Hello,

We make drives and sell matched motors from a catalogue to machine-tool builders. We need a new AC servo motor with a holding brake and an absolute encoder, for feed axes. We expect to sell 3,000 a year, and the works cost should stay near 1,300 euros.

It must give 51 Nm at standstill, 29 Nm at 3,000 rpm and 129 Nm for a few seconds, and run up to 4,000 rpm. Our 400 V drive gives 34 A continuously and 90 A at peak. The phase order U, V, W must turn the shaft clockwise, seen on the drive end. Fans and coolant lines are ruled out; the air may reach 40 °C.

It replaces motors on existing machines, so these faces are fixed: flange FF215, 192 mm square, with four 14 mm holes on a 215 mm circle and a 180 j6 pilot; shaft end 28 k6 x 60 with an 8 x 7 x 50 key and an M10 centre thread. The customers' cables end in M40 x 1.5 (power and brake) and M23 x 1 (feedback) couplings. The drive supplies 24 V for the brake, and 8 V for an encoder with 1,024 sine periods and RS-485.

Belts load the shaft with 1,218 N at the middle of its end, and up to 231 N pushes it inward. The bearings should last 20,000 hours. Some axes hang: with the power off, the brake must hold 18 Nm with at least half as much again in reserve.

Space is tight. Behind the mounting face we have 460 mm, and above the shaft's axis 190 mm with the cables plugged in. Fitters must be able to turn each cable exit through at least 180 degrees. The motor may weigh 42 kg at most. Coolant is sprayed at it, so it must reach IP65.

Regards,
Product management, drives

**Design reasoning**

## Loads at a 28 mm shaft end

The rated point is 29 Nm x 314 rad/s = 9.1 kW. The 129 Nm peak gives 30 MPa of nominal shear in a full 28 mm round, and 48 MPa on the 24 mm circle left under the keyway. At the shoulder the belt adds 1,218 x 0.03 = 36.5 Nm of bending, or 17 MPa. Together that makes √(17² + 3 x 30²) = 55 MPa, or about 140 with a factor of 2.5 for the sharp corner. C45 steel endures some 200.

The belt pulls 30 mm in front of the mounting face. With bearings centred 23 and 318 mm behind it, the front one takes 1,218 x 348 / 295 = 1,437 N and the rear one 219 N. The rotor's weight adds some 65 N in front.

## Torque without a fan

The gap lies at 53.5 mm radius over a 126 mm stack. 51 Nm then asks for 51 / (2π x 0.0535² x 0.126) = 22.5 kN/m² of shear at the gap. Magnets supply the field with little heat in the rotor, which has the poorest way to shed heat.

I estimate 0.94 T in the gap, or 3.06 mWb a pole after skew. Twelve teeth and eight poles have a winding factor of 0.866. With 76 turns a phase, torque per ampere is 1.5 x 4 x 76 x 0.866 x 0.00306 x √2 = 1.7 Nm, so standstill takes 30 A. The peak takes about 80 A, with some saturation. The same flux gives 310 V between lines at 3,000 rpm and 413 V at 4,000, so the drive weakens the field at the top. More turns would save current but use up the voltage.

## Choices weighed

| Question | Chosen | Rejected, and why |
|---|---|---|
| Rotor | Surface magnets | Induction cage: its losses arise in the rotor |
| Winding | Finished coils pushed onto a star of teeth | Needle winding: coils end 0.9 mm apart at the bore, too narrow for a needle with 2.6 mm wire |
| Located bearing | Rear | Front: about 280 mm of warm aluminium would widen the brake's 0.3 mm gap by 280 x 11e-6 x 70 K = 0.2 mm |
| Frame metal | Aluminium | Grey iron: the stator housing alone grows from 3.4 to 9.2 kg |
| Middle housing | Extrusion | Casting: 1° of draft over 174 mm leaves 3 mm to turn away |
| End parts | Gravity die castings | Billet: the front shield needs 4.9 kg of bar, mostly chips |
| Sockets | Swivelling elbows | Straight: a 73 mm power socket ends 181 mm above the axis, before its plug |

## Copper in, heat out

Each coil has 19 turns of 2.5 mm wire. A slot holds 2 x 19 x 4.91 = 187 mm² of copper in about 416 mm², or 45 %. A phase has about 26 m of wire, 0.13 ohm when warm, so standstill costs 3 x 30² x 0.13 = 350 W.

That heat leaves through the yoke, the housing and the flange. Resin poured under vacuum fills the slots, and the housing is shrunk onto the yoke with 0.24 mm of interference. The star's 0.7 mm bridges keep its bore in one piece. Each leaks about 2 T x 0.7 x 126 mm² = 0.18 mWb, which I accept.

A ring-shaped board joins four coils in series to a phase, and the phases in star. The phases follow one another clockwise round the teeth, as the rotation demands. A triple thermistor between the rear winding heads warns the drive at 150 °C.

## A rotor that runs smoothly and holds together

Cogging repeats every 15°. Three rows of magnets, 5° apart, cancel its main part. Three keyways in one lamination give the three positions.

At 4,000 rpm a 65 g magnet pulls outward with 0.065 x 0.049 x 419² = 560 N. The 0.5 mm glass band could hold a row alone at 34 MPa; cured tape bears hundreds. Outside it 1 mm of air remains.

The packs' key is only 6 mm wide, which limits unbalance. Its flanks bear about 74 MPa in the outer packs at peak torque. The idle keyways still leave unbalance, to be drilled out of two aluminium discs.

## Bearings, brake and encoder

A 6208 floats in front under a 230 N wave spring, and a 6206 locates the shaft behind. Only 4 mm of aluminium lie between the brake's seat and the located bearing's shoulder, so heat hardly moves the brake's gap. The price is that the drive end draws back about 0.2 mm when warm, which the pulley or coupling must allow; the buyer has yet to confirm this.

The bought brake holds 36 Nm. A selected shim sets its gap. The bought encoder sits on a 1:10 taper at the rear, within reach once the cover is off.

## Four housing sections on four long screws

Spigots centre the sections, and two dowels clock them. Four M8 screws clamp shield, stator housing, spacer ring and rear housing with 12 kN each; four M6 screws hold the cover. Friction at the seams holds 48,000 x 0.15 x 0.09 = 650 Nm against 129 Nm. Warm aluminium raises each screw to about 20 kN, or 550 MPa, against a yield of 940 for class 10.9. Under the washers the aluminium then bears 20,000 / 113 = 177 MPa, close to its yield; the clamping force lost to creep must be worked out before release.

Each spigot has an O-ring squeezed 15 %. A gasket, two socket O-rings, a double-lipped shaft seal and a plug in the leak-test port close the rest.

## Pieces, materials and processes

| Piece | Material | Process | What it asks of the shape |
|---|---|---|---|
| Shield, ring, rear housing, cover | A356 | Gravity die casting, turning | Draft, 1.2 mm stock at seats |
| Stator housing | 6063-T6 | Extrusion, turning | One section throughout |
| Connector plate | 6061-T6 | Milling | Two set-ups |
| Yoke and star sheets | M270-35A | Stamping | 0.35 mm, bonding varnish |
| Rotor sheets | M400-50A | Stamping | 0.5 mm; the field here is nearly steady |
| Tooth caps | PPS-GF40 | Injection moulding | 1.5 mm walls |
| Slot films | PPSU | Die cutting | Flat blanks, liners folded hot |
| Coils | Copper | Winding | Round heads |
| Winding board | FR4 | Etching | Four thick copper layers |
| Shaft | C45 | Turning, grinding | Centres at both ends |
| Balance discs | 6061-T6 | Turning | Plain rings |
| Bearing retainer | S355 | Laser cutting | Flat |
| Plate gasket | FKM | Die cutting | Flat |

Bearings, magnets, brake, encoder, sockets, seals and fasteners are bought.

## Leads past a turning brake

The 6 mm² phase leads are tied to a post at 73 mm radius, while the armature turns at 62.5 mm. They rise through a window in the rear housing into the power socket, with the brake pair and the earth lead. The encoder's screened pairs and the thermistor leads take the other side of the window.

## Assembly and service

1. Push the coils onto the star, bond it into the hot yoke, and shrink the housing on.
2. Solder the board, test and pot.
3. Build and balance the rotor, then fit front bearing and brake hub.
4. Fit brake magnet, rear bearing and retainer in the rear housing, press this onto the rotor, and gauge the brake.
5. Stack shield, stator and ring. Guide the rotor in between centres, against the magnets' pull, and tighten the screws.
6. Fit shaft seal, sockets, encoder and cover, and test for leaks.

The encoder can be changed from the rear; two M8 threads jack the cover off. Bearings and brake need the rotor drawn. A potted stator can't be rewound, so it is replaced whole.

## Check against the brief

| Target | Verdict |
|---|---|
| 51, 29 and 129 Nm; 4,000 rpm | To be tested; about 30, 17 and 80 A by estimate, within the drive's limits |
| No fan, 40 °C air | To be tested; I expect the winding to rise about 90 K at standstill |
| U, V, W clockwise | Follows from the coil order; to be tested on the first motor |
| Flange, shaft end, couplings, supplies | Met as drawn: 192 mm square, four 14 mm holes on 215 mm, pilot 180 mm; shaft 28 x 60 mm, key 8 x 7 x 50, M10; M40 x 1.5 and M23 x 1; brake 24 V, encoder 8 V, 1,024 periods, RS-485 |
| Bearings 20,000 h | Fatigue met at 4,000 rpm: front, with the rotor's weight, (32 / 1.5)³ million turns, 40,000 h; rear, at about 1 kN, 33,000 h. Grease life to be tested |
| Brake 27 Nm | Met by its rating of 36 Nm; to be confirmed warm |
| 460 mm long | Met, 410 mm; with the power exit turned rearward, its plug and cable are still to be checked |
| 190 mm high | Met: elbow 172 mm; cable axis at 150 mm leaves 40 mm for the plug's radius |
| Exits turn 180° | Met: 238° and 226°, each with the other socket as delivered |
| 42 kg | 33.4 kg estimated; a sum over the pieces comes nearer 38. To be weighed |
| IP65 | To be tested |
| 3,000 a year | Dies and moulds suit it; capacity to be confirmed |
| 1,300 euros | Not costed; castings, extrusion and stamping serve it. Quotes have to be gathered and summed first |

Weak spots are the unbalance from the idle keyways, the shaft end's movement with heat, and the magnets' edges, which come close to their demagnetising limit at peak current when hot. The field there is still to be calculated at the drive's 90 A; if the margin is gone, the magnets need a more coercive grade or the drive a lower current limit.

design.py (build123d, millimetres) builds the pieces and their assembly, and ends with product, the parts list, where each made piece names the folder of its shop programs. Its other words: bodies: what moves as one, the first standing still; joins: how the copies of a body hold; joints: a tree, each at 0 in the pose drawn; after: joints that move first; holds_by: the pair that keeps a setting, or hand, or load; flexible: thin and springy; stops: copies that meet at the end of a range; cables: drawn only; order: each copy with the way it comes from, and how far; show: about six seconds of the product at work; stands: false if it is held, hung or bolted down; mounted: what a wall, door or bench holds; along: threaded on before the wire is fixed; part_of: the larger machine; in_place: wound, tied or threaded where it sits; carries: the load of its use; yearly: how many are made in a year; spec: the ratings, loads, sizes and flows of such a product; drives: what moves each axis; harnesses: wires and cables with their ends, holds and runs, cut to length; tolerances: datums, sizes and fits that matter, by piece. Part 1 of 2:

FILE: design.py
"""AC servo motor, flange FF215: 8 poles, 12 teeth, 51 Nm at standstill, with holding brake and absolute encoder.

Pieces on the shaft's axis have z along it, from the mounting face toward the rear, and y up.
"""

import functools
import math

from build123d import *


# Flange and shaft end: IEC 60072 FF215, pilot 180 j6, shaft 28 k6 x 60, key DIN 6885 A, centre DIN 332 D M10
FLANGE, FLANGE_T, FLANGE_CORNER_D, FLANGE_EDGE = 192, 11, 245, 0.5
BOLT_CIRCLE, BOLT_HOLE, BOLT_SINK, BOLT_SEAT_D, BOLT_SEAT = 215, 14, 14.6, 21, 0.4
PILOT_D, PILOT_H, PILOT_BORE = 180, 4, 168
PILOT_MOUTH = [(PILOT_BORE / 2 + 0.2, -PILOT_H), (PILOT_BORE / 2 - 1.3, 1.5 - PILOT_H)]  # the chamfer inside the pilot
END_D, END_L, END_THREAD, END_THREAD_L = 28, 60, 10, 22

# Body section: eight lobes, flat top and bottom, crowned sides, a valley behind each flange bolt
HALF, LOBE_R, LOBE_OFFSET = 95, 10, 50.5
LOBE_OUT = HALF - LOBE_R
VALLEY_R, VALLEY_BLEND, CROWN_R, CROWN_BLEND = 92.5, 8, 190, 3
GROOVE_W, GROOVE_DEEP, GROOVE_FIRST, GROOVE_PITCH = 3, 1, 21, 7
GROOVE_X = [side * (GROOVE_FIRST + k * GROOVE_PITCH) for side in (-1, 1) for k in range(4)]
MARK_R, MARK_Y = 0.7, (82, 86)

# Stations of the seams
STATOR_Z, RING_Z, REAR_Z, COVER_Z, BACK_Z, CUP_Z = 45, 205, 228, 340, 346, 410
GUSSET_Z, GUSSET = 30, 2
DIE_LINE_Z, DIE_LINE = 318, 0.15

# Spigots H7/f7 between the bearings and H7/e8 at the cover, each with a greased O-ring squeezed 15%
RECESS_D, SPIGOT_D, COVER_SPIGOT_D, SPIGOT_L, RECESS_L = 178, 177.95, 177.88, 7, 7.5
STATOR_FRONT_SPIGOT_D, STATOR_REAR_SPIGOT_D = 177.88, 177.92  # turned js7; shrunk onto the yoke, the housing swells them to f7
ORING_D, ORING_CORD, ORING_FLOOR_D, ORING_GROOVE, ORING_AT = 174, 2, 174.6, 2.8, 3.2
LEAD_IN = 0.8
# Two dowels clock the sections: one is pressed into the front shield, one through the spacer ring
DOWEL_AT, DOWEL_D, DOWEL_TIGHT, DOWEL_FREE, DOWEL_DEEP = (39, -88), 5, 4.97, 5.1, 11
SHIELD_DOWEL_L, RING_DOWEL_L = 20, 40

# Gravity die castings, heat treated to T6: machining stock, draft in degrees, inner radius
STOCK, DRAFT, LONG_DRAFT, CORE_DRAFT, ROOM_R, LOBE_CORE_L = 1.2, 1, 0.55, 2, 87, 50

# The leads are tied to posts on two lugs of the spacer ring
LUG_ANGLES, LUG_W, LUG_T, POST_R, POST_D, POST_L = (116, 68), 9, 6, 73, 8, 12
LUG_Z = REAR_Z + SPIGOT_L - LUG_T - 1

# Encoder cup
CUP_ROOT_D, CUP_END_D, CUP_CHAMFER, CUP_EDGE = 102, 89, 3, 1
CUP_WALL, COVER_WALL = 3.5, 4.5
FIELD_D, FIELD_GROOVE, BADGE_D, BADGE_DEEP = 152, 1.4, 50, 0.8
COVER_SINK_D, COVER_SINK = 12, 3.3

# Connector plate and sockets
PLATE_W, PLATE_L, PLATE_T, PLATE_CORNER, PLATE_Z = 80, 60, 8, 1, (REAR_Z + COVER_Z) / 2
PAD_W, PAD_L, PAD_Y = 75, 55, 100
PLATE_SCREW_X, PLATE_SCREW_Y, PLATE_SINK_D, PLATE_SINK = 33.5, 24, 8, 4.2
WINDOW_W, WINDOW_L, WINDOW_R = 64, 36, 9
GASKET_W, GASKET_T, GASKET_GAP = 3, 2, 1.6  # the gasket lies in a recess, so the plate sits on bare metal
SOCKET_THREAD_L, SOCKET_DRILL_L = 5.8, 6.9  # blind, to keep water out
POWER_AT, POWER_BASE, POWER_HOLES, POWER_FOOT = (-17, 0), 40, 31, 4.5
POWER_R, POWER_NECK, POWER_AXIS, POWER_BARREL, POWER_MOUTH, POWER_TURN = 21, 17, 42, 50, 73, 164
POWER_COLUMN_R, POWER_LID_R, POWER_BLEND = 19.7, 19.5, 1.5
POWER_CHEEK_ANGLE, POWER_CHEEK_END = 66, (36, 27)  # each hollow cheek leaves the column at this bearing, and runs out toward this point
# The elbow's skin along the nose: station, half width, then height and fullness (2 is round) above and below the axis
POWER_SKIN = [(-20, 24, (19.5, 2.2), (22, 3)), (-6, 24, (21.2, 2.3), (22, 3.6)), (8, 23, (21.5, 2.4), (22, 3.4)),
              (22, 21.5, (21.3, 2.3), (21, 2.4)), (36, 20.8, (21, 2.1), (20.7, 2)), (POWER_BARREL, 20.7, (20.7, 2), (20.7, 2))]
POWER_BOSS_AT, POWER_BOSS_R, POWER_BOSS_FOOT, POWER_BOSS_TOP, POWER_BOSS_BLEND = (32.5, 16), 6, 30, 51, 3
POWER_REAR_SCREW, POWER_LID_SINK_D, POWER_LID_SCREW_L = (-12, 0, 60), 7.8, 10
# The lid's seam from the side: station, height, radius
POWER_SEAM = [(-25, 54), (3, 54, 12), (12, 50.5, 12), (20, 50, 10), (29, 45, 6), (37, 45, 2), (39, 42.5, 2), (55, 42.5)]
POWER_ROOM_R, POWER_DUCT_R, POWER_INSERT_R = 15.5, 14, 17
SIGNAL_AT, SIGNAL_BASE, SIGNAL_HOLES, SIGNAL_FOOT = (18, -7), 28, 22.6, 5
SIGNAL_R, SIGNAL_NECK, SIGNAL_AXIS, SIGNAL_BARREL, SIGNAL_MOUTH, SIGNAL_TURN = 13, 10, 28, 23, 38, 7
POWER_SWIVEL, SIGNAL_SWIVEL = [-114, 124.5], [-131.5, 95]
POWER_WAY, SIGNAL_WAY = 28, 18
POWER_BACK, SIGNAL_BACK = 42, 20  # rear faces of the inserts
PORT_Z, PORT_THREAD, PORT_L, PORT_SINK = DIE_LINE_Z, 6, 6, 10

# Stator
STATOR_D, BORE_D, STACK_Z, STACK_L, SHEET = 170, 108, 58, 126, 0.35
SHEETS = round(STACK_L / SHEET)
STACK_END, STACK_MID = STACK_Z + STACK_L, STACK_Z + STACK_L / 2
TEETH, TOOTH_W, TOOTH_ROOT, TOOTH_END, YOKE_FLAT = 12, 15, 57, 78.5, 76.5
TOOTH_PITCH = 360 / TEETH
BRIDGE_W, BRIDGE_T, BOND = 4, 0.7, 0.03
NOTCH_PLAY = 0.15  # at each flank; the yoke goes on at 150 C, which gives the tooth ends as much
SHRINK_FIT = 0.24  # the housing goes on at 150 C; 0.1 is left at full load
FILM, FILM_PLAY, LINER_AT = 0.25, 0.25, TOOTH_ROOT + 0.1
LINER_WEB, LINER_FOOT, LINER_ROOF, LINER_BEND = 19.5, 7.2, 11, 0.5
SEPARATOR_AT, SEPARATOR_W, SEPARATOR_L = 66, 19, STACK_L + 24
WIRE_D, ENAMEL_D, WIRE_PITCH, WIRE_POINT = 2.5, 2.6, 2.65, 0.5  # IEC 60317-13 grade 2: the copper, and over its enamel (2.62 at most)
# The turns as they are wound: layer, and place counted from the bore. Each layer lies in the hollows of the one before.
WINDING = [(0, 6 - k) for k in range(7)] + [(1, 0.5 + k) for k in range(6)] + [(2, 5 - k) for k in range(6)]
COIL_AT, COIL_INNER, COIL_OVER, CROSSING = LINER_AT + FILM, TOOTH_W / 2 + FILM_PLAY + FILM, 3, 2.5
COIL_STRAIGHT = STACK_L + 2 * COIL_OVER
JOGGLE_R, JOGGLE_ANGLE = 4, 36
CAP_WALL, CAP_FLANGE, CAP_RAMP, CAP_POST_W = 1.5, 14, 10, 6
POT_Z, POT_END = STATOR_Z - SPIGOT_L, 215
BOARD_Z, BOARD_T, BOARD_D, BOARD_BORE = 209, 2.4, 160, 110
TAIL_END, TAIL_HOLE, LEAD_HOLE, LEAD_SLOT = BOARD_Z + BOARD_T + 1.5, 2.8, 3.5, 4
LEAD_PADS = [(-33, 58), (-21.5, 64.5), (-10, 68)]
SENSOR_SLOTS, SENSOR_D, SENSOR_TIP_R, SENSOR_Z = (-0.5, 0.5, 1.5), 3.5, 65, STACK_END + 16
SENSOR_LEAD_D, SENSOR_LEAD_R, SENSOR_LEAD_ANGLE = 2.2, 82.2, 60

# Rotor
POLES, ROWS, SKEW, ROTOR_SHEET = 8, 3, 5, 0.5
ROW_L, ROTOR_SHEETS = STACK_L / ROWS, round(STACK_L / ROTOR_SHEET)
KEYWAY_ANGLES = (3 * 360 / POLES + SKEW, 0, -3 * 360 / POLES - SKEW)
ROTOR_D, BAND_T, MAGNET_W, MAGNET_T, GLUE_LINE = 106, 0.5, 34, 7, 0.1
MAGNET_R, MAGNET_L = ROTOR_D / 2 - BAND_T, ROW_L - 2 * GLUE_LINE
CORE_FLAT, NIB = MAGNET_R - MAGNET_T - GLUE_LINE, 0.8
LIGHT_D, LIGHT_CIRCLE = 12, 73
DISC_D, DISC_T, DISC_EDGE = 103, 8, 0.5

# Bearings, seal, brake and encoder
FRONT_BEARING, FRONT_BEARING_Z = (40, 80, 18), 14
REAR_BEARING, REAR_BEARING_Z = (30, 62, 16), 310
FRONT_BEARING_END, RETAINER_Z = FRONT_BEARING_Z + FRONT_BEARING[2], REAR_BEARING_Z + REAR_BEARING[2]
SEAL, SEAL_Z, SPRING_Z, THROAT_D = (38, 52, 7), 1, 11, 44
SEAL_END = SEAL_Z + SEAL[2]
SPRING_SHIM = (70, 79, 0.5)
CREEP_RING_Z, CREEP_GROOVE_D = 27.5, 83.4  # an O-ring keeps the floating ring from creeping round in its warm seat
WEB_Z, WEB_T, BOSS_WALL, RIB_T = 3, 6, 8, 5
BULKHEAD_Z, BULKHEAD_T = 306, 6
BULKHEAD_END = BULKHEAD_Z + BULKHEAD_T
WIRE_WAY_W, WIRE_WAY_H, WIRE_WAY_Y = 60, 14, 72.5
BRAKE_D, BRAKE_L, BRAKE_GAP, BRAKE_CIRCLE, BRAKE_BOSS = 125, 36, 0.3, 108, 2
BRAKE_BORE, BRAKE_PILOT_D, BRAKE_PILOT_L = 62, 55, 3
HUB_Z, HUB_L, HUB_D = 252, 36, 56
# The nut clamps hub and shim against the shoulder. The shim is picked from 0.5 to 1.5, in steps of 0.05, for BRAKE_GAP
# with the shaft pushed rearward as by the wave spring; a feeler gauge reaches the gap through the window.
BRAKE_SHIM, NUT_THREAD, NUT_PITCH, NUT_D, NUT_L = (40.2, 50, 1), 40, 1.5, 58, 9
HUB_SHOULDER, HUB_END = HUB_Z - BRAKE_SHIM[2], HUB_Z + HUB_L
RETAINER_D, RETAINER_BORE, RETAINER_T, RETAINER_CIRCLE = 92, 55, 4, 77
RETAINER_SEAT = RETAINER_Z - 0.18  # cut with the shoulder, within 0.03: a ring 0.12 under width still stands proud
TIE_TAB_W, TIE_TAB_R, TIE_TAB_ANGLE = 8, 64, 76
ENCODER_D, ENCODER_Z, ENCODER_L, WING_SPAN, WING_T = 58, 340, 34, 82, 0.4
TAPER_D, TAPER_Z, TAPER_L, TAPER_THREAD, TAPER_THREAD_L = 14, 337, 18, 5, 14
TAPER_TIP_D, SHAFT_END = TAPER_D - TAPER_L / 10, TAPER_Z + TAPER_L
ENCODER_END = ENCODER_Z + ENCODER_L
ENCODER_BOARD_T, ENCODER_SOCKET_Y, ENCODER_SOCKET_H = 1.6, 17, 6

# Shaft
SHOULDER_D, COLLAR_D, CORE_D, NECK_D, HUB_SEAT_D, BRAKE_NECK_D = 48, 58, 50, 47, 40, 36
COLLAR_END, COLLAR_L = STACK_Z - DISC_T, 6
FRONT_SEAT_Z, CORE_END, HUB_SEAT_END, REAR_SEAT_END = SPRING_Z + 1, STACK_END + DISC_T + 2, HUB_END - 3, TAPER_Z - 4
NUT_THREAD_END, RELIEF_D = HUB_END + NUT_L + 2, 37.7
K_FIT, PRESS_FIT = 0.01, 0.1  # the balance discs keep 0.04 at 120 C
PACK_BORE = CORE_D + PRESS_FIT + 2 * BOND
# The packs' key has a reduced section, as ISO 773 allows: with their idle keyways it leaves an unbalance that the discs can take out
END_KEY, CORE_KEY, HUB_KEY = (8, 7, 50), (6, 6, 70), (12, 8, 28)
CORE_KEYWAY_FLOOR, CORE_KEYWAY_ROOF = CORE_D / 2 - 3.5, CORE_D / 2 + 2.9
# Keyways to DIN 6885: key, middle, height of the floor above the axis
KEYWAYS = [(END_KEY, -END_L / 2, END_D / 2 - 4), (CORE_KEY, STACK_MID, CORE_KEYWAY_FLOOR), (HUB_KEY, (HUB_SHOULDER + HUB_SEAT_END) / 2, HUB_SEAT_D / 2 - 5)]
# Circlip to DIN 471: groove diameter, thickness, outside diameter
BEARING_CLIP, CLIP_PLAY = (28.6, 1.5, 35.5), 0.1

# Threads: pitch, tap drill, clearance hole
THREAD = {3: (0.5, 2.5, 3.4), 4: (0.7, 3.3, 4.5), 5: (0.8, 4.2, 5.5), 6: (1, 5, 6.6), 8: (1.25, 6.8, 9), 10: (1.5, 8.5, 11)}
TIE_L, TIE_SEAT_Z, TIE_SINK_D, TIE_THREAD_L, TIE_WASHER = 300, 327.5, 15.5, 19, (8.4, 15, 1.6)
COVER_THREAD_L, PAD_THREAD_L, RETAINER_THREAD_L = 15, 10, 10

UP = (Align.CENTER, Align.CENTER, Align.MIN)
DOWN = (Align.CENTER, Align.CENTER, Align.MAX)


def turned(point, angle):
    """The point (x, y), turned about the origin."""
    c, s = math.cos(math.radians(angle)), math.sin(math.radians(angle))
    return (point[0] * c - point[1] * s, point[0] * s + point[1] * c, *point[2:])


def around(point, count, start=0):
    return [turned(point, start + k * 360 / count) for k in range(count)]


def corners(x, y, at=(0, 0)):
    return [(at[0] + i * x, at[1] + j * y) for i, j in ((-1, -1), (1, -1), (1, 1), (-1, 1))]


def lean(length, angle):
    return length * math.tan(math.radians(angle))


def at_height(points, z):
    return [(x, y, z) for x, y in points]


FLANGE_HOLES = around((BOLT_CIRCLE / 2, 0), 4, 45)
COVER_HOLES = around((LOBE_OFFSET, LOBE_OUT), 4)
JACK_HOLES, JACK_THREAD = COVER_HOLES[::2], 8  # tapped, to jack the cover off
TIE_HOLES = around((LOBE_OUT, LOBE_OFFSET), 4)
BRAKE_HOLES = around((BRAKE_CIRCLE / 2, 0), 4)
RETAINER_HOLES = around((RETAINER_CIRCLE / 2, 0), 4, 45)
WING_HOLES = around((WING_SPAN / 2, 0), 2)
EARTH_AT, EARTH_Z = (-56, 44), 319
PLATE_HOLES = corners(PLATE_SCREW_X, PLATE_SCREW_Y)
POWER_SCREWS = corners(POWER_HOLES / 2, POWER_HOLES / 2, POWER_AT)
SIGNAL_SCREWS = corners(SIGNAL_HOLES / 2, SIGNAL_HOLES / 2, SIGNAL_AT)
GASKET_WINDOW, GASKET_EDGE, GASKET_RECESS = ([(*p, WINDOW_R + grow) for p in corners(WINDOW_W / 2 + grow, WINDOW_L / 2 + grow)] for grow in (0, GASKET_W, GASKET_W + 0.25))


def outline(points, plane=Plane.XY):
    """A sketch through corners (u, v) or (u, v, radius). On Plane.XZ it is the half section of a revolve."""
    with BuildSketch(plane) as sketch:
        with BuildLine():
            Polyline([p[:2] for p in points], close=True)
        make_face()
        for u, v, radius in (p for p in points if len(p) == 3):
            fillet(sketch.vertices().sort_by_distance((u, v))[0], radius)
    return sketch.sketch


def half_section(*points):
    return outline(points, Plane.XZ)


def body_section(z, grow=0.0, gusset=0.0):
    """The eight-lobed section at z, larger by grow all round, and by gusset more in the valleys."""
    out, offset, lobe, crown = LOBE_OUT - gusset, LOBE_OFFSET + gusset / 4, LOBE_R + grow + gusset, CROWN_R + grow
    with BuildSketch(Plane.XY.offset(z)) as section:
        Rectangle(2 * crown, 2 * offset)
        for side in (-1, 1):
            with Locations(Pos(side * (HALF - CROWN_R), 0) * Rot(0, 0, 90)):
                Circle(crown, mode=Mode.INTERSECT)
        Rectangle(2 * out, 2 * (offset + lobe))
        with Locations([Pos(x, y) * Rot(0, 0, 180 * (x > 0)) for x, y in corners(out, offset)]):
            Circle(lobe)
        RectangleRounded(2 * (offset + lobe), 2 * (HALF + grow), lobe)
        Circle(VALLEY_R + grow + gusset)
        fillet([v for v in section.vertices() if abs(math.hypot(v.X, v.Y) - VALLEY_R - grow - gusset) < 0.01], VALLEY_BLEND - grow)
        fillet([v for v in section.vertices() if abs(v.X) > LOBE_OUT and abs(v.Y) < offset], CROWN_BLEND - grow)
    return section.sketch


def groove_section(x, z, floor, width):
    """One of the top grooves, running out above the top face."""
    return outline([(x - width / 2 + 0.3, floor), (x + width / 2 - 0.3, floor), (x + width / 2 + 0.3, floor + 2), (x - width / 2 - 0.3, floor + 2)], Plane.XY.offset(z))


def recess_section(z, way):
    """The faced seam at z and the recess for a spigot, which runs along way."""
    r = RECESS_D / 2
    return half_section((0, z - 2 * way), (FLANGE, z - 2 * way), (FLANGE, z), (r + lean(1.2, 25), z), (r, z + way * 1.2), (r, z + way * RECESS_L, 0.4), (0, z + way * RECESS_L))


def spigot_section(z, way, inner, d=SPIGOT_D):
    """What is turned away round a spigot that stands on the seam at z and points along way."""
    r, tip = d / 2, z + way * SPIGOT_L
    near, far = (z + way * (ORING_AT + side * ORING_GROOVE / 2) for side in (-1, 1))
    return half_section((FLANGE, z), (r, z, 0.4), (r, near), (ORING_FLOOR_D / 2, near), (ORING_FLOOR_D / 2, far), (r, far), (r, tip - way * LEAD_IN), (r - LEAD_IN, tip),
                        (inner, tip), (inner, tip + 2 * way), (FLANGE, tip + 2 * way))


def drilled_depth(d, depth):
    """Full-diameter depth of the tap drill under a thread of that depth."""
    return depth + 2.5 * THREAD[d][0]


def tapped_hole(d, depth):
    """A blind tapped hole, from z = 0 down."""
    r, floor = THREAD[d][1] / 2, drilled_depth(d, depth)
    with BuildPart() as hole:
        revolve(half_section((0, 0), (d / 2, 0), (d / 2, -depth), (r, -depth), (r, -floor), (0, -floor - lean(r, 20))), Axis.Z)
    return hole.part


def dowel_hole(d):
    """A blind hole, from z = 0 down."""
    with BuildPart() as hole:
        revolve(half_section((0, 0), (d / 2 + 0.5, 0), (d / 2, -0.5), (d / 2, -DOWEL_DEEP), (0, -DOWEL_DEEP - lean(d / 2, 31))), Axis.Z)
    return hole.part


def rib(inner, outer, z, height):
    """A drafted rib along x that stands on z."""
    with BuildPart() as part:
        extrude(outline(corners((outer - inner) / 2, RIB_T / 2, ((outer + inner) / 2, 0)), Plane.XY.offset(z)), height, taper=CORE_DRAFT)
    return part.part


def boss(d, height):
    """A drafted boss or core pin, d across at z = 0; a negative height points down."""
    with BuildPart() as part:
        revolve(half_section((0, 0), (d / 2, 0), (d / 2 - lean(abs(height), CORE_DRAFT), height), (0, height)), Axis.Z)
    return part.part


def top_plane(y):
    """The connector plate's frame at height y: x to the right, y toward the flange."""
    return Plane((0, y, PLATE_Z), x_dir=(1, 0, 0), z_dir=(0, 1, 0))


# ---------------------------------------------------------------- housing


def cast_front_shield():
    top, floor = STATOR_Z + STOCK, WEB_Z + WEB_T
    seal, seat, boss_top = SEAL[1] / 2 - STOCK, FRONT_BEARING[1] / 2 - STOCK, FRONT_BEARING_END + 1
    pilot = PILOT_D / 2 + STOCK
    with BuildPart() as shield:
        with BuildSketch(Plane.XY.offset(-STOCK)):
            Rectangle(FLANGE, FLANGE)
            Circle(FLANGE_CORNER_D / 2 + STOCK + 0.2, mode=Mode.INTERSECT)
        extrude(amount=FLANGE_T + STOCK, taper=DRAFT)
        chamfer(shield.edges().group_by(Axis.Z)[-1], FLANGE_EDGE)
        swell = lean(top - FLANGE_T, DRAFT)
        loft([body_section(FLANGE_T - FLANGE_EDGE, swell, GUSSET), body_section(GUSSET_Z, lean(top - GUSSET_Z, DRAFT)), body_section(top)], ruled=True)
        for x in GROOVE_X:
            loft([groove_section(x, FLANGE_T, HALF - GROOVE_DEEP + swell, GROOVE_W - swell), groove_section(x, top, HALF - GROOVE_DEEP, GROOVE_W)], ruled=True, mode=Mode.SUBTRACT)
        # Each bolt's seat is cast with a sloping rim, round a pad of stock for the spot face
        with Locations(at_height(FLANGE_HOLES, FLANGE_T - BOLT_SEAT)):
            Cone(BOLT_SEAT_D / 2, BOLT_SEAT_D / 2 + BOLT_SEAT, BOLT_SEAT, align=UP, mode=Mode.SUBTRACT)
            add(boss(BOLT_SEAT_D - 1, STOCK))
        # Pilot, dished front, room for the winding head, hub and ribs
        revolve(half_section((PILOT_BORE / 2 - 1, 0), (pilot + 0.2, 0), (pilot, -PILOT_H - STOCK), (PILOT_BORE / 2 - 1, -PILOT_H - STOCK)), Axis.Z)
        revolve(half_section((seal + 6, -2 * PILOT_H), (PILOT_BORE / 2, -2 * PILOT_H), (PILOT_BORE / 2 - 0.8, WEB_Z, 2), (seal + 12, WEB_Z, 2)), Axis.Z, mode=Mode.SUBTRACT)
        revolve(half_section((0, -PILOT_H), (seal, -PILOT_H), (seal - 0.4, SEAL_END - STOCK, 2), (THROAT_D / 2 - STOCK - 0.2, SEAL_END - STOCK), (THROAT_D / 2 - STOCK, SPRING_Z + STOCK),
                             (seat - 0.7, SPRING_Z + STOCK, 2), (seat, boss_top), (seat + BOSS_WALL, boss_top, 1), (seat + BOSS_WALL + 0.9, floor, 3),
                             (ROOM_R - lean(top - floor, CORE_DRAFT), floor, 3), (ROOM_R, top), (0, top)), Axis.Z, mode=Mode.SUBTRACT)
        with PolarLocations(0, 8, 22.5):
            add(rib(seat + 3, ROOM_R + 2, floor - 1, 22))
        with Locations(at_height(COVER_HOLES, top)):
            add(boss(12, FLANGE_T - top), mode=Mode.SUBTRACT)
    return shield.part


def make_front_shield():
    seal, seat, pilot, boss_top = SEAL[1] / 2, FRONT_BEARING[1] / 2, PILOT_D / 2, FRONT_BEARING_END + 1
    corner = FLANGE_CORNER_D / 2
    with BuildPart() as shield:
        add(cast_front_shield())
        revolve(recess_section(STATOR_Z, -1), Axis.Z, mode=Mode.SUBTRACT)
        # Corners, mounting face and pilot, with their edges broken
        revolve(half_section((FLANGE, FLANGE_T + 1), (corner - FLANGE_EDGE - 1, FLANGE_T + 1), (corner, FLANGE_T - FLANGE_EDGE), (corner, 0), (pilot, 0, 0.4), (pilot, LEAD_IN - PILOT_H),
                             (pilot - LEAD_IN, -PILOT_H), *PILOT_MOUTH, (PILOT_MOUTH[1][0], -PILOT_H - 2), (FLANGE, -PILOT_H - 2)), Axis.Z, mode=Mode.SUBTRACT)
        chamfer(shield.faces().filter_by(Plane.XY).sort_by_distance((0, pilot + 2, 0))[0].outer_wire().edges(), FLANGE_EDGE)
        # Seats of the shaft seal (H8) and of the bearing (H7)
        revolve(half_section((0, -PILOT_H), (seat, -PILOT_H), (seat, SEAL_Z), (seal + 0.5, SEAL_Z), (seal, SEAL_Z + 1), (seal, SEAL_END), (THROAT_D / 2, SEAL_END),
                             (THROAT_D / 2, SPRING_Z), (seat, SPRING_Z, 0.4), (seat, boss_top - 1), (seat + 0.5, boss_top), (0, boss_top)), Axis.Z, mode=Mode.SUBTRACT)
        with Locations((0, 0, CREEP_RING_Z)):
            Cylinder(CREEP_GROOVE_D / 2, ORING_GROOVE, mode=Mode.SUBTRACT)
        with Locations((*DOWEL_AT, STATOR_Z)):
            add(dowel_hole(DOWEL_TIGHT), mode=Mode.SUBTRACT)
        # Flange holes, spot-faced for M12 heads
        sink = (BOLT_SINK - BOLT_HOLE) / 2
        with Locations(at_height(FLANGE_HOLES, FLANGE_T - BOLT_SEAT)):
            Cylinder(BOLT_SEAT_D / 2, 2 * STOCK, align=UP, mode=Mode.SUBTRACT)
            Cylinder(BOLT_HOLE / 2, FLANGE_T, align=DOWN, mode=Mode.SUBTRACT)
            Cone(BOLT_HOLE / 2, BOLT_SINK / 2, sink, align=DOWN, mode=Mode.SUBTRACT)
        with Locations(FLANGE_HOLES):
            Cone(BOLT_SINK / 2, BOLT_HOLE / 2, sink, align=UP, mode=Mode.SUBTRACT)
        with Locations(at_height(TIE_HOLES, STATOR_Z)):
            add(tapped_hole(8, TIE_THREAD_L), mode=Mode.SUBTRACT)
    return shield.part


def housing_profile():
    """The extruded section, with stock in its bore."""
    with BuildSketch() as profile:
        add(body_section(0))
        for x in GROOVE_X:
            add(groove_section(x, 0, HALF - GROOVE_DEEP, GROOVE_W), mode=Mode.SUBTRACT)
        with Locations([(-LOBE_OFFSET - LOBE_R, y) for y in MARK_Y]):
            Circle(MARK_R, mode=Mode.SUBTRACT)
        Circle(STATOR_D / 2 - 1, mode=Mode.SUBTRACT)
        with Locations(TIE_HOLES + COVER_HOLES):
            Circle(THREAD[8][2] / 2 + 0.5, mode=Mode.SUBTRACT)
    return profile.sketch


def make_stator_housing():
    front, rear, r = STATOR_Z - SPIGOT_L, RING_Z + SPIGOT_L, STATOR_D / 2
    with BuildPart() as housing:
        extrude(Plane.XY.offset(front) * housing_profile(), rear - front)
        revolve(spigot_section(STATOR_Z, -1, r - 2, STATOR_FRONT_SPIGOT_D), Axis.Z, mode=Mode.SUBTRACT)
        revolve(spigot_section(RING_Z, 1, r - 2, STATOR_REAR_SPIGOT_D), Axis.Z, mode=Mode.SUBTRACT)
        # The yoke stops on a shoulder in the bore
        revolve(half_section((0, STACK_Z), (r, STACK_Z), (r, rear - 1), (r + 0.5, rear), (0, rear)), Axis.Z, mode=Mode.SUBTRACT)
        with Locations(Pos(*DOWEL_AT, STATOR_Z) * Rot(180, 0, 0), Pos(*DOWEL_AT, RING_Z)):
            add(dowel_hole(DOWEL_FREE), mode=Mode.SUBTRACT)
    return housing.part


def cast_spacer_ring():
    front, seam, tip = RING_Z - STOCK, REAR_Z + STOCK, REAR_Z + SPIGOT_L + STOCK
    with BuildPart() as ring:
        extrude(body_section(front, 0.2), seam - front, taper=DRAFT)  # drafted
        with Locations((0, 0, seam)):
            add(boss(SPIGOT_D + 2 * STOCK + 0.4, SPIGOT_L))
        revolve(half_section((0, front), (ROOM_R - 1, front), (ROOM_R - 1 - lean(tip - front, CORE_DRAFT), tip), (0, tip)), Axis.Z, mode=Mode.SUBTRACT)
        for angle in LUG_ANGLES:
            lug = [turned(p, angle) for p in ((POST_R - LUG_W / 2, -LUG_W / 2, 3), (ROOM_R, -LUG_W / 2), (ROOM_R, LUG_W / 2), (POST_R - LUG_W / 2, LUG_W / 2, 3))]
            extrude(outline(lug, Plane.XY.offset(LUG_Z + LUG_T)), -LUG_T, taper=3)
            with Locations(turned((POST_R, 0, LUG_Z + LUG_T), angle)):
                add(boss(POST_D, POST_L))
        with Locations(at_height(TIE_HOLES + COVER_HOLES, front)):
            add(boss(11.5, seam - front), mode=Mode.SUBTRACT)
    return ring.part


def make_spacer_ring():
    with BuildPart() as ring:
        add(cast_spacer_ring())
        revolve(recess_section(RING_Z, 1), Axis.Z, mode=Mode.SUBTRACT)
        revolve(spigot_section(REAR_Z, 1, ROOM_R - 4), Axis.Z, mode=Mode.SUBTRACT)
        with Locations((*DOWEL_AT, REAR_Z)):
            Hole(DOWEL_TIGHT / 2)
    return ring.part


def window_core():
    """The opening under the connector plate"""
    with BuildPart() as core:
        with BuildSketch(-top_plane(PAD_Y + STOCK)):
            RectangleRounded(WINDOW_W, WINDOW_L, WINDOW_R)
        extrude(amount=24, taper=CORE_DRAFT)
    return core.part


def brake_room_section():
    front, seat = REAR_Z - STOCK, BULKHEAD_Z - STOCK
    return half_section((0, front), (ROOM_R + 0.5, front), (ROOM_R + 0.5 - lean(seat - front, 1.5), BULKHEAD_Z + 1, 2), (BRAKE_D / 2 + 2, BULKHEAD_Z + 1), (BRAKE_D / 2 - 1, seat), (0, seat))


def cast_rear_housing():
    front, top, seat = REAR_Z - STOCK, COVER_Z + STOCK, REAR_BEARING[1] / 2 - STOCK
    boss_top, lip, shoulder = RETAINER_Z + STOCK, BRAKE_PILOT_D / 2 - STOCK, REAR_BEARING_Z + STOCK
    with BuildPart() as housing:
        extrude(body_section(front, 0.3), DIE_LINE_Z - front, taper=LONG_DRAFT)  # drafted
        extrude(body_section(DIE_LINE_Z, 0.3 - lean(DIE_LINE_Z - front, LONG_DRAFT) - DIE_LINE), top - DIE_LINE_Z, taper=LONG_DRAFT)
        with BuildSketch(top_plane(HALF - 2)):
            RectangleRounded(PAD_W + 0.5, PAD_L + 0.5, 3)
        extrude(amount=PAD_Y + STOCK - HALF + 2, taper=CORE_DRAFT)
        # Brake room, bulkhead with the bearing's boss, encoder room
        revolve(brake_room_section(), Axis.Z, mode=Mode.SUBTRACT)
        revolve(half_section((0, BULKHEAD_Z - 2), (lip - 0.3, BULKHEAD_Z - 2), (lip, shoulder), (seat - 0.6, shoulder, 1.5), (seat, boss_top), (seat + BOSS_WALL, boss_top),
                             (seat + BOSS_WALL + 0.6, BULKHEAD_END, 2), (ROOM_R - 1, BULKHEAD_END, 2), (ROOM_R, top), (0, top)), Axis.Z, mode=Mode.SUBTRACT)
        with Locations(at_height(RETAINER_HOLES, BULKHEAD_END - 1)):
            add(boss(11, boss_top - BULKHEAD_END + 1))
        with Locations(at_height(BRAKE_HOLES, BULKHEAD_END - 1)):
            add(boss(14, BRAKE_BOSS + STOCK + 1))
        with Locations((*EARTH_AT, BULKHEAD_END - 1)):
            add(boss(12, EARTH_Z + STOCK - BULKHEAD_END + 1))
        with Locations([Rot(0, 0, angle) for angle in (22.5, 157.5, 202.5, 247.5, 292.5, 337.5)]):
            add(rib(seat + 3, ROOM_R + 2, BULKHEAD_END - 1, 11))
        with BuildSketch(Plane.XY.offset(BULKHEAD_Z)):
            with Locations((0, WIRE_WAY_Y)):
                SlotOverall(WIRE_WAY_W, WIRE_WAY_H)
        extrude(amount=BULKHEAD_T + 1, taper=3, mode=Mode.SUBTRACT)
        add(window_core(), mode=Mode.SUBTRACT)
        with Locations(at_height(COVER_HOLES, front)):
            add(boss(12.5, LOBE_CORE_L), mode=Mode.SUBTRACT)
    return housing.part


def make_rear_housing():
    seat, lip = REAR_BEARING[1] / 2, BRAKE_PILOT_D / 2
    with BuildPart() as housing:
        add(cast_rear_housing())
        revolve(recess_section(REAR_Z, 1), Axis.Z, mode=Mode.SUBTRACT)
        revolve(recess_section(COVER_Z, -1), Axis.Z, mode=Mode.SUBTRACT)
        # Brake seat and pilot bore, the bearing's shoulder and H7 seat, retainer seat
        revolve(half_section((0, BULKHEAD_Z - 2), (BRAKE_D / 2 + 2, BULKHEAD_Z - 2), (BRAKE_D / 2 + 2, BULKHEAD_Z), (lip + 0.5, BULKHEAD_Z), (lip, BULKHEAD_Z + 0.5), (lip, REAR_BEARING_Z),
                             (seat, REAR_BEARING_Z, 0.4), (seat, RETAINER_SEAT - 0.5), (seat + 0.5, RETAINER_SEAT), (RETAINER_D / 2 + 1, RETAINER_SEAT),
                             (RETAINER_D / 2 + 1, RETAINER_Z + 2), (0, RETAINER_Z + 2)), Axis.Z, mode=Mode.SUBTRACT)
        with Locations(Pos(*DOWEL_AT, REAR_Z) * Rot(180, 0, 0)):
            add(dowel_hole(DOWEL_FREE), mode=Mode.SUBTRACT)
        with Locations(at_height(TIE_HOLES, COVER_Z)):
            CounterBoreHole(THREAD[8][2] / 2, TIE_SINK_D / 2, COVER_Z - TIE_SEAT_Z)
        with Locations(at_height(COVER_HOLES, COVER_Z)):
            add(tapped_hole(6, COVER_THREAD_L), mode=Mode.SUBTRACT)
        with Locations(*at_height(BRAKE_HOLES, BULKHEAD_END + BRAKE_BOSS), (*EARTH_AT, EARTH_Z)):
            Cylinder(8, 2, align=UP, mode=Mode.SUBTRACT)
        with Locations(at_height(BRAKE_HOLES, BULKHEAD_END)):
            Hole(THREAD[6][2] / 2)
        with Locations(at_height(RETAINER_HOLES, RETAINER_SEAT)):
            add(tapped_hole(4, RETAINER_THREAD_L), mode=Mode.SUBTRACT)
        with Locations((*EARTH_AT, EARTH_Z)):
            Hole(5 / 2)
        with Locations(top_plane(PAD_Y)):
            Box(PLATE_W, PLATE_L, 2, align=UP, mode=Mode.SUBTRACT)
            with Locations(PLATE_HOLES):
                add(tapped_hole(4, PAD_THREAD_L), mode=Mode.SUBTRACT)
        extrude(outline(GASKET_RECESS, top_plane(PAD_Y)), -GASKET_GAP, mode=Mode.SUBTRACT)
        # Leak-test port
        with Locations(Plane((-HALF, 0, PORT_Z), z_dir=(-1, 0, 0))):
            Cylinder(PORT_THREAD / 2, 12, align=DOWN, mode=Mode.SUBTRACT)
            Cone(0, PORT_SINK / 2, PORT_SINK / 2, align=DOWN, mode=Mode.SUBTRACT)
    return housing.part


def cast_rear_cover():
    seam, tip, inside = COVER_Z - STOCK, COVER_Z - SPIGOT_L - STOCK, BACK_Z - COVER_WALL
    root, end, spigot, field, badge = CUP_ROOT_D / 2, CUP_END_D / 2, COVER_SPIGOT_D / 2 + STOCK, FIELD_D / 2, BADGE_D / 2
    with BuildPart() as cover:
        extrude(body_section(seam), 2 + STOCK, taper=CORE_DRAFT)
        extrude(body_section(COVER_Z + 2, -0.4), BACK_Z - COVER_Z - 2, taper=5)
        revolve(half_section((0, BACK_Z), (root + CUP_CHAMFER, BACK_Z), (root, BACK_Z + CUP_CHAMFER), (end, CUP_Z, CUP_EDGE), (badge + 0.4, CUP_Z), (badge - 0.4, CUP_Z - BADGE_DEEP), (0, CUP_Z - BADGE_DEEP)), Axis.Z)
        revolve(half_section((field - FIELD_GROOVE / 2, BACK_Z), (field + FIELD_GROOVE / 2, BACK_Z), (field + 0.3, BACK_Z - 1), (field - 0.6, BACK_Z - 1)), Axis.Z, mode=Mode.SUBTRACT)
        # Spigot and inside
        revolve(half_section((0, seam), (spigot + 0.2, seam), (spigot, tip), (0, tip)), Axis.Z)
        revolve(half_section((0, tip), (spigot - 6, tip), (spigot - 6.5, inside, 2), (root - CUP_WALL + 0.7, inside, 4), (end - CUP_WALL + 0.3, CUP_Z - CUP_WALL - 0.4, 2), (0, CUP_Z - CUP_WALL - 0.4)), Axis.Z, mode=Mode.SUBTRACT)
    return cover.part


def make_rear_cover():
    with BuildPart() as cover:
        add(cast_rear_cover())
        revolve(spigot_section(COVER_Z, -1, ROOM_R - 5, COVER_SPIGOT_D), Axis.Z, mode=Mode.SUBTRACT)
        with Locations(at_height(COVER_HOLES, BACK_Z)):
            CounterBoreHole(THREAD[JACK_THREAD][1] / 2, COVER_SINK_D / 2, COVER_SINK)
            Cone(COVER_SINK_D / 2, COVER_SINK_D / 2 + 1, 1, align=DOWN, mode=Mode.SUBTRACT)
        with Locations(at_height(JACK_HOLES, BACK_Z)):
            Hole(JACK_THREAD / 2)
    return cover.part


def make_connector_plate():
    with BuildPart() as plate:
        Box(PLATE_W, PLATE_L, PLATE_T, align=UP)
        fillet(plate.edges().filter_by(Axis.Z), PLATE_CORNER)
        with Locations(at_height(PLATE_HOLES, PLATE_T)):
            CounterBoreHole(THREAD[4][2] / 2, PLATE_SINK_D / 2, PLATE_SINK)
        for at, way, screws, d in ((POWER_AT, POWER_WAY, POWER_SCREWS, 4), (SIGNAL_AT, SIGNAL_WAY, SIGNAL_SCREWS, 3)):
            with Locations(at):
                Hole(way / 2)
            with Locations(at_height(screws, PLATE_T)):
                Cylinder(THREAD[d][1] / 2, SOCKET_DRILL_L, align=DOWN, mode=Mode.SUBTRACT)
                Cylinder(d / 2, SOCKET_THREAD_L, align=DOWN, mode=Mode.SUBTRACT)
    return plate.part


def make_plate_gasket():
    with BuildPart() as gasket:
        extrude(outline(GASKET_EDGE), GASKET_T)
        extrude(outline(GASKET_WINDOW), GASKET_T, mode=Mode.SUBTRACT)
    return gasket.part


# ---------------------------------------------------------------- stator
# Tooth 0 points along x. Coils are pushed onto the star from outside; the star then goes into the yoke's notches.

HALF_PITCH = TOOTH_PITCH / 2
NOTCH_HALF = TOOTH_W / 2 + NOTCH_PLAY
NOTCH_MOUTH = YOKE_FLAT / math.cos(math.radians(HALF_PITCH)) - lean(NOTCH_HALF, HALF_PITCH)
CAP_TIP, CAP_POST = COIL_OVER + CAP_FLANGE - 0.3, BOARD_Z - STACK_END


def repeated(half, count):
    """The corners of a ring of count like sectors, from those on one side of a sector's middle."""
    sector = [(x, -y, *r) for x, y, *r in reversed(half)] + half
    return [turned(p, k * 360 / count) for k in range(count) for p in sector]


STAR_EDGE = repeated([(TOOTH_END, TOOTH_W / 2, 0.5), (TOOTH_ROOT, TOOTH_W / 2), turned((BORE_D / 2 + BRIDGE_T, -BRIDGE_W / 2), HALF_PITCH)], TEETH)
YOKE_BORE = repeated([(TOOTH_END + BOND, NOTCH_HALF, 0.3), (NOTCH_MOUTH, NOTCH_HALF)], TEETH)
# Each turn's distance from the tooth's middle, and its height
TURNS = [(COIL_INNER + WIRE_PITCH * (0.5 + layer * math.sqrt(3) / 2), WIRE_PITCH * (0.5 + place)) for layer, place in WINDING]
# Where each rear head begins: a layer crosses the one before it further out
REAR_HEADS = [COIL_STRAIGHT / 2 + CROSSING * after - 0.5 * (after - before) for (before, _), (after, _) in zip(WINDING, WINDING[1:])]
COIL_OUTER = TURNS[-1][0] + WIRE_PITCH / 2
JOGGLE_RISE = 2 * JOGGLE_R * (1 - math.cos(math.radians(JOGGLE_ANGLE)))
# Tails of coil 0: the start at the yoke, the end at the bore
COIL_TAILS = [(COIL_AT + TURNS[0][1] + JOGGLE_RISE, -TURNS[0][0]), (COIL_AT + TURNS[-1][1], TURNS[-1][0])]


def make_star_lamination():
    with BuildPart() as lamination:
        extrude(outline(STAR_EDGE), SHEET)
        Hole(BORE_D / 2)
    return lamination.part


def make_yoke_lamination():
    with BuildPart() as lamination:
        Cylinder((STATOR_D + SHRINK_FIT) / 2, SHEET, align=UP)
        extrude(outline(YOKE_BORE), SHEET, mode=Mode.SUBTRACT)
    return lamination.part


def make_slot_liner():
    """A channel of class H film that springs over one side of a coil, and parts it from tooth tip, tooth and yoke without a seam."""
    roof, across = turned((0, LINER_ROOF), HALF_PITCH), turned((-FILM, 0), HALF_PITCH)
    outside = [(0, LINER_FOOT), (0, 0, LINER_BEND + FILM), (LINER_WEB, 0, LINER_BEND + FILM), (LINER_WEB + roof[0], roof[1])]
    inside = [(LINER_WEB + roof[0] + across[0], roof[1] + across[1]), (LINER_WEB - lean(FILM, 45 + HALF_PITCH / 2), FILM, LINER_BEND), (FILM, FILM, LINER_BEND), (FILM, LINER_FOOT)]
    with BuildPart() as liner:
        extrude(outline(outside + inside, Plane.YZ), COIL_STRAIGHT / 2, both=True)
    return liner.part


def make_phase_separator():
    with BuildPart() as separator:
        Box(SEPARATOR_L, SEPARATOR_W, FILM, align=UP)
    return separator.part


def cap_section(radius, start, z):
    """Round at the winding head, square at start."""
    with BuildSketch(Plane.XY.offset(z)) as section:
        with BuildLine():
            Polyline((COIL_OVER, radius), (start, radius), (start, -radius), (COIL_OVER, -radius))
            ThreePointArc((COIL_OVER, -radius), (COIL_OVER + radius, 0), (COIL_OVER, radius))
        make_face()
    return section.sketch


def winding_cap(tip):
    """Carries a winding head. Its round, sloping nose leads the tooth into the yoke's notch."""
    high = TOOTH_END - LINER_AT
    with BuildPart() as cap:
        extrude(cap_section(TOOTH_W / 2, 0, -CAP_WALL), high + CAP_WALL, taper=0.6)
        extrude(cap_section(CAP_FLANGE, 0.5, -CAP_WALL), CAP_WALL, taper=DRAFT)
        extrude(cap_section(TOOTH_W / 2 - CAP_WALL, CAP_WALL, high), -high, taper=0.6, mode=Mode.SUBTRACT)
        pocket = [e for e in cap.edges(Select.LAST) if e.center().Z < 0.1 or e.center().Z < high - 1 and e.center().X < CAP_WALL + 0.5]
        fillet(pocket, CAP_WALL / 3)
        extrude(outline(corners(CAP_FLANGE / 2, CAP_POST_W / 2, (CAP_POST - CAP_FLANGE / 2 + 1, 0)), Plane.XY.offset(-CAP_WALL)), CAP_WALL, taper=DRAFT)
        split(bisect_by=Plane((0, 0, high), z_dir=(-lean(1, CAP_RAMP), 0, -1)))
        split(bisect_by=Plane((tip, 0, -CAP_WALL), z_dir=(-1, 0, -lean(1, DRAFT))))
    return cap.part


def make_tooth_cap():
    return winding_cap(CAP_TIP)


def make_rear_tooth_cap():
    """With a post, on which the winding board sits."""
    return winding_cap(CAP_POST)


def make_coil():
    """Round wire at its size over the enamel, wound on a split mandrel and stiff enough to keep its shape. Every step from turn to turn lies in the rear head."""
    end, tail = COIL_STRAIGHT / 2, TAIL_END - STACK_MID
    first, top = TURNS[0]
    run = JOGGLE_R * math.sin(math.radians(JOGGLE_ANGLE))
    with BuildPart() as coil:
        with BuildLine():
            # The start is joggled over the later layers
            start = Line((tail, first, top + JOGGLE_RISE), (end + 2 * run, first, top + JOGGLE_RISE))
            dip = TangentArc(start @ 1, (end + run, first, top + JOGGLE_RISE / 2), tangent=start % 1)
            TangentArc(dip @ 1, (end, first, top), tangent=dip % 1)
            for (y, z), come, go in zip(TURNS, [end, *REAR_HEADS], [*REAR_HEADS, tail]):
                Line((come, y, z), (-end, y, z))
                TangentArc((-end, y, z), (-end, -y, z), tangent=(-1, 0, 0))
                Line((-end, -y, z), (go, -y, z))
            for (y, z), following, x in zip(TURNS, TURNS[1:], REAR_HEADS):
                TangentArc((x, -y, z), (x, *following), tangent=(1, 0, 0))
        with BuildSketch(Plane(start @ 0, z_dir=start % 0)):
            Circle(ENAMEL_D / 2)
        sweep()
        chamfer(coil.faces().filter_by(GeomType.PLANE).edges(), WIRE_POINT)
    return coil.part


def on_tooth(tooth, radius, z=STACK_MID):
    """A frame on a tooth, or in a slot at half numbers: z points outward, x to the rear."""
    return Rot(0, 0, tooth * TOOTH_PITCH) * Plane((radius, 0, z), x_dir=(0, 0, 1), z_dir=(1, 0, 0)).location


LINER_PLACES = [on_tooth(k, LINER_AT) * Rot(0, 0, turn) * Pos(0, FILM - COIL_INNER) * Rot(90, 0, 0) for k in range(TEETH) for turn in (0, 180)]
SEPARATOR_PLACES = [on_tooth(k + 0.5, SEPARATOR_AT) * Pos(0, FILM / 2) * Rot(90, 0, 0) for k in range(TEETH)]


def make_winding_board():
    with BuildPart() as board:
        with BuildSketch():
            Circle(BOARD_D / 2)
            Circle(BOARD_BORE / 2, mode=Mode.SUBTRACT)
            with PolarLocations(0, TEETH), Locations(COIL_TAILS):
                Circle(TAIL_HOLE / 2, mode=Mode.SUBTRACT)
            with Locations(LEAD_PADS):
                Circle(LEAD_HOLE / 2, mode=Mode.SUBTRACT)
        extrude(amount=BOARD_T)
    return board.part


def make_thermistor():
    """Three sleeved beads in series. Each lies between the rear heads of two phases; the lead passes outside the board."""
    first = SENSOR_SLOTS[0] * TOOTH_PITCH
    with BuildPart() as sensor:
        with BuildSketch(Plane.XZ.rotated((0, 0, first))):
            with Locations((SENSOR_LEAD_R, SENSOR_Z)):
                Circle(SENSOR_LEAD_D / 2 - 0.2)
        revolve(axis=Axis.Z, revolution_arc=SENSOR_LEAD_ANGLE - first)
        with Locations([on_tooth(slot, SENSOR_TIP_R, SENSOR_Z) for slot in SENSOR_SLOTS]):
            Cylinder(SENSOR_D / 2, SENSOR_LEAD_R + SENSOR_D / 2 - SENSOR_TIP_R, align=UP)
        with Locations(turned((SENSOR_LEAD_R, 0, POT_END), SENSOR_LEAD_ANGLE)):
            Cylinder(SENSOR_LEAD_D / 2, POT_END - SENSOR_Z + SENSOR_D / 2, align=DOWN)
    return sensor.part

def make_potting():
    """Cast under vacuum round a mandrel: it fills the slots and buries heads, board and joints."""
    inner, outer, floor = BORE_D / 2, STATOR_D / 2, LINER_AT - CAP_WALL
    longer = REAR_HEADS[-1] - COIL_STRAIGHT / 2
    with BuildPart() as potting:
        revolve(half_section((inner, POT_Z), (outer - 1, POT_Z), (outer - 1, STACK_Z), (inner, STACK_Z)), Axis.Z)
        revolve(half_section((inner, STACK_END), (outer, STACK_END), (outer, RING_Z + SPIGOT_L), (outer - 0.5, POT_END), (inner, POT_END)), Axis.Z)
        with BuildSketch(Plane.XY.offset(STACK_Z)):
            with PolarLocations(0, TEETH, HALF_PITCH):
                Polygon((TOOTH_ROOT + 3, -1), (YOKE_FLAT - 0.6, -6), (YOKE_FLAT - 0.6, 6), (TOOTH_ROOT + 3, 1), align=None)
        extrude(amount=STACK_L)
        with BuildSketch(*[on_tooth(k, floor, STACK_MID + longer / 2) for k in range(TEETH)]):
            SlotCenterToCenter(COIL_STRAIGHT + longer, 2 * COIL_OUTER)
        extrude(amount=TOOTH_END - floor, mode=Mode.SUBTRACT)
        with Locations([on_tooth(k, floor, STACK_END) for k in range(TEETH)]):
            Box(CAP_POST, CAP_POST_W, CAP_WALL, align=(Align.MIN, Align.CENTER, Align.MIN), mode=Mode.SUBTRACT)
        for places, film in ((LINER_PLACES, make_slot_liner()), (SEPARATOR_PLACES, make_phase_separator())):
            with Locations(places):
                add(film, mode=Mode.SUBTRACT)
        with Locations((0, 0, BOARD_Z)):
            add(make_tube(BOARD_BORE, BOARD_D, BOARD_T), mode=Mode.SUBTRACT)
        with PolarLocations(0, TEETH), Locations(at_height(COIL_TAILS, TAIL_END)):
            Cylinder(WIRE_PITCH / 2, TAIL_END - STACK_END - COIL_OVER, align=DOWN, mode=Mode.SUBTRACT)
        with BuildSketch(Plane.XY.offset(POT_END)):
            with BuildLine(mode=Mode.PRIVATE):
                row = ThreePointArc(LEAD_PADS)
            SlotArc(row, LEAD_SLOT)
        extrude(amount=BOARD_Z - POT_END, mode=Mode.SUBTRACT)
        add(make_thermistor(), mode=Mode.SUBTRACT)
    return potting.part


# ---------------------------------------------------------------- rotor


def stepped(way, steps):
    """Half outline from an end of the shaft inward: each step is (diameter, start, lead-in)."""
    points = []
    for (d, start, lead), (_, end, _) in zip(steps, steps[1:]):
        points += [(d / 2 - lead / 2, start), (d / 2, start + way * lead), (d / 2, end)]
    return list(dict.fromkeys(points))


SHAFT_FRONT = stepped(1, [(END_D + K_FIT, -END_L, 2), (SEAL[0], 0, 1.6), (FRONT_BEARING[0] + K_FIT, FRONT_SEAT_Z, 0.5), (SHOULDER_D, FRONT_BEARING_END, 1),
                          (COLLAR_D, COLLAR_END - COLLAR_L, 1), (0, COLLAR_END - COLLAR_L / 2, 0)])
SHAFT_REAR = [(TAPER_TIP_D / 2 - 0.4, SHAFT_END), (TAPER_TIP_D / 2 + 0.02, SHAFT_END - 0.4), (TAPER_D / 2, TAPER_Z), (TAPER_D / 2, REAR_SEAT_END)] + stepped(
    -1, [(REAR_BEARING[0] + K_FIT, REAR_SEAT_END, 1), (BRAKE_NECK_D, REAR_BEARING_Z, 0.6), (NUT_THREAD, NUT_THREAD_END, 2), (HUB_SEAT_D + K_FIT, HUB_SEAT_END, 0),
         (NECK_D, HUB_SHOULDER, 0.6), (CORE_D + PRESS_FIT, CORE_END, 1.6), (COLLAR_D, COLLAR_END, 1), (0, COLLAR_END - COLLAR_L / 2, 0)])
# Thread relief and circlip groove: diameter, from, to
SHAFT_GROOVES = [(RELIEF_D, HUB_SEAT_END, HUB_END), (BEARING_CLIP[0], RETAINER_Z, RETAINER_Z + BEARING_CLIP[1] + CLIP_PLAY)]
END_CENTRE_D, TAPER_CENTRE_D = 13, 6.5


def make_shaft():
    with BuildPart() as shaft:
        revolve(half_section((0, -END_L), *SHAFT_FRONT[:-1], *reversed(SHAFT_REAR[:-1]), (0, SHAFT_END)), Axis.Z)
        for groove, start, end in SHAFT_GROOVES:
            revolve(half_section((groove / 2, start), (CORE_D / 2, start), (CORE_D / 2, end), (groove / 2, end)), Axis.Z, mode=Mode.SUBTRACT)
        for (width, _, length), middle, floor in KEYWAYS:
            with BuildSketch(Plane((0, floor, middle), x_dir=(0, 0, 1), z_dir=(0, 1, 0))):
                SlotOverall(length, width)
            extrude(amount=width, mode=Mode.SUBTRACT)
        for end, thread, depth, centre in ((Pos(0, 0, -END_L) * Rot(180, 0, 0), END_THREAD, END_THREAD_L, END_CENTRE_D), (Pos(0, 0, SHAFT_END), TAPER_THREAD, TAPER_THREAD_L, TAPER_CENTRE_D)):
            with Locations(end):
                add(tapped_hole(thread, depth), mode=Mode.SUBTRACT)
                Cone(0, centre / 2, lean(centre / 2, 60), align=DOWN, mode=Mode.SUBTRACT)
    return shaft.part


ROTOR_EDGE = repeated([(CORE_FLAT, MAGNET_W / 2 + 0.1), (CORE_FLAT + NIB, MAGNET_W / 2 + 0.9)], POLES)
ROTOR_KEYWAYS = [[turned(p, angle) for p in ((CORE_D / 2 - 3, -CORE_KEY[0] / 2), (CORE_KEYWAY_ROOF, -CORE_KEY[0] / 2, 0.3), (CORE_KEYWAY_ROOF, CORE_KEY[0] / 2, 0.3), (CORE_D / 2 - 3, CORE_KEY[0] / 2))]
                 for angle in KEYWAY_ANGLES]
LIGHT_HOLES = around((LIGHT_CIRCLE / 2, 0), POLES)


def make_rotor_lamination():
    """Eight magnet flats between nibs. Each pack takes another keyway, which skews the rows."""
    with BuildPart() as lamination:
        extrude(outline(ROTOR_EDGE), ROTOR_SHEET)
        Hole(PACK_BORE / 2)
        for keyway in ROTOR_KEYWAYS:
            extrude(outline(keyway), ROTOR_SHEET, mode=Mode.SUBTRACT)
        with Locations(LIGHT_HOLES):
            Hole(LIGHT_D / 2)
    return lamination.part


def make_balance_disc():
    with BuildPart() as disc:
        Cylinder(DISC_D / 2, DISC_T, align=UP)
        Hole(CORE_D / 2)
        chamfer(disc.edges().filter_by(GeomType.CIRCLE), DISC_EDGE)
    return disc.part


def make_magnet():
    with BuildPart() as magnet:
        with BuildSketch():
            Circle(MAGNET_R - BOND)
            with Locations((MAGNET_R, 0)):
                Rectangle(2 * MAGNET_T, MAGNET_W, mode=Mode.INTERSECT)
        extrude(amount=MAGNET_L)
    return magnet.part


def make_tube(bore, outside, length):
    with BuildPart() as tube:
        Cylinder(outside / 2, length, align=UP)
        Hole(bore / 2)
    return tube.part


def make_key(width, height, length):
    with BuildPart() as key:
        with BuildSketch(Plane.ZX):
            SlotOverall(length - 0.2, width)
        extrude(amount=height)
        chamfer(key.faces().filter_by(Axis.Y).edges(), 0.4)
    return key.part


# ---------------------------------------------------------------- bearings, brake, encoder


def ring_gap(bore, outside):
    return (bore + (outside - bore) / 3) / 2


def make_inner_ring(bore, outside, width):
    with BuildPart() as ring:
        revolve(half_section((bore / 2, 0, 1), (ring_gap(bore, outside), 0), (ring_gap(bore, outside), width), (bore / 2, width, 1)), Axis.Z)
        with Locations((0, 0, width / 2)):
            Torus((bore + outside) / 4, 0.15 * (outside - bore) + 0.02, mode=Mode.SUBTRACT)
    return ring.part


def make_outer_ring(bore, outside, width):
    """With its balls, cage and shields."""
    inner, land, outer = ring_gap(bore, outside) + 0.05, 0.43 * outside, outside / 2
    with BuildPart() as ring:
        revolve(half_section((inner, 0.5), (land, 0.5), (land, 0), (outer, 0, 1), (outer, width, 1), (land, width), (land, width - 0.5), (inner, width - 0.5)), Axis.Z)
        with Locations((0, 0, width / 2)):
            Torus((bore + outside) / 4, 0.15 * (outside - bore))
    return ring.part


def make_wave_spring():
    thick, outer = 0.7, FRONT_BEARING[1] / 2 - 0.5
    rise = FRONT_BEARING_Z - SPRING_Z - SPRING_SHIM[2] + 0.3 - thick
    with BuildLine() as edges_of_strip:
        for r in (outer - 4, outer):
            Spline([turned((r, 0, rise * math.sin(math.radians(2.5 * a)) ** 2), a) for a in range(0, 360, 9)], periodic=True)
    with BuildPart() as spring:
        add(Solid.extrude(Face.make_surface_from_curves(*edges_of_strip.edges()), (0, 0, thick)))
    return spring.part


def make_shaft_seal():
    """The sprung lip faces out, toward oil and coolant; the room between the two lips is filled with grease."""
    lip, outer, width = SEAL[0] / 2 - 0.3, SEAL[1] / 2, SEAL[2]
    with BuildPart() as seal:
        revolve(half_section((lip + 0.2, width), (outer - 0.4, width), (outer + 0.1, width - 0.6), (outer + 0.1, 0), (outer - 1.5, 0), (outer - 1.5, width - 1.5), (lip + 2.4, width - 1.5),
                             (lip + 2.4, 0.8), (lip + 1, 0.8), (lip, 2), (lip + 1.3, width - 1.3), (lip + 0.2, width - 0.4)), Axis.Z)
    return seal.part


def make_lock_nut():
    """DIN 981 KM 8."""
    with BuildPart() as nut:
        revolve(half_section((NUT_THREAD / 2, 0), (25, 0), (NUT_D / 2, 2.3), (NUT_D / 2, NUT_L), (NUT_THREAD / 2, NUT_L)), Axis.Z)
        with PolarLocations(NUT_D / 2, 4):
            Box(5, 6, NUT_L, align=UP, mode=Mode.SUBTRACT)
    return nut.part


def make_circlip(groove, thick, outside):
    with BuildPart() as clip:
        with BuildSketch():
            with Locations((0, 1)):
                Circle(outside / 2)
            with Locations([turned((0, -groove / 2 - 2.6), side * 16) for side in (-1, 1)]):
                Circle(2.8)
                Circle(1, mode=Mode.SUBTRACT)
            Circle(groove / 2, mode=Mode.SUBTRACT)
            Rectangle(3, outside, align=(Align.CENTER, Align.MAX), mode=Mode.SUBTRACT)
        extrude(amount=thick)
    return clip.part
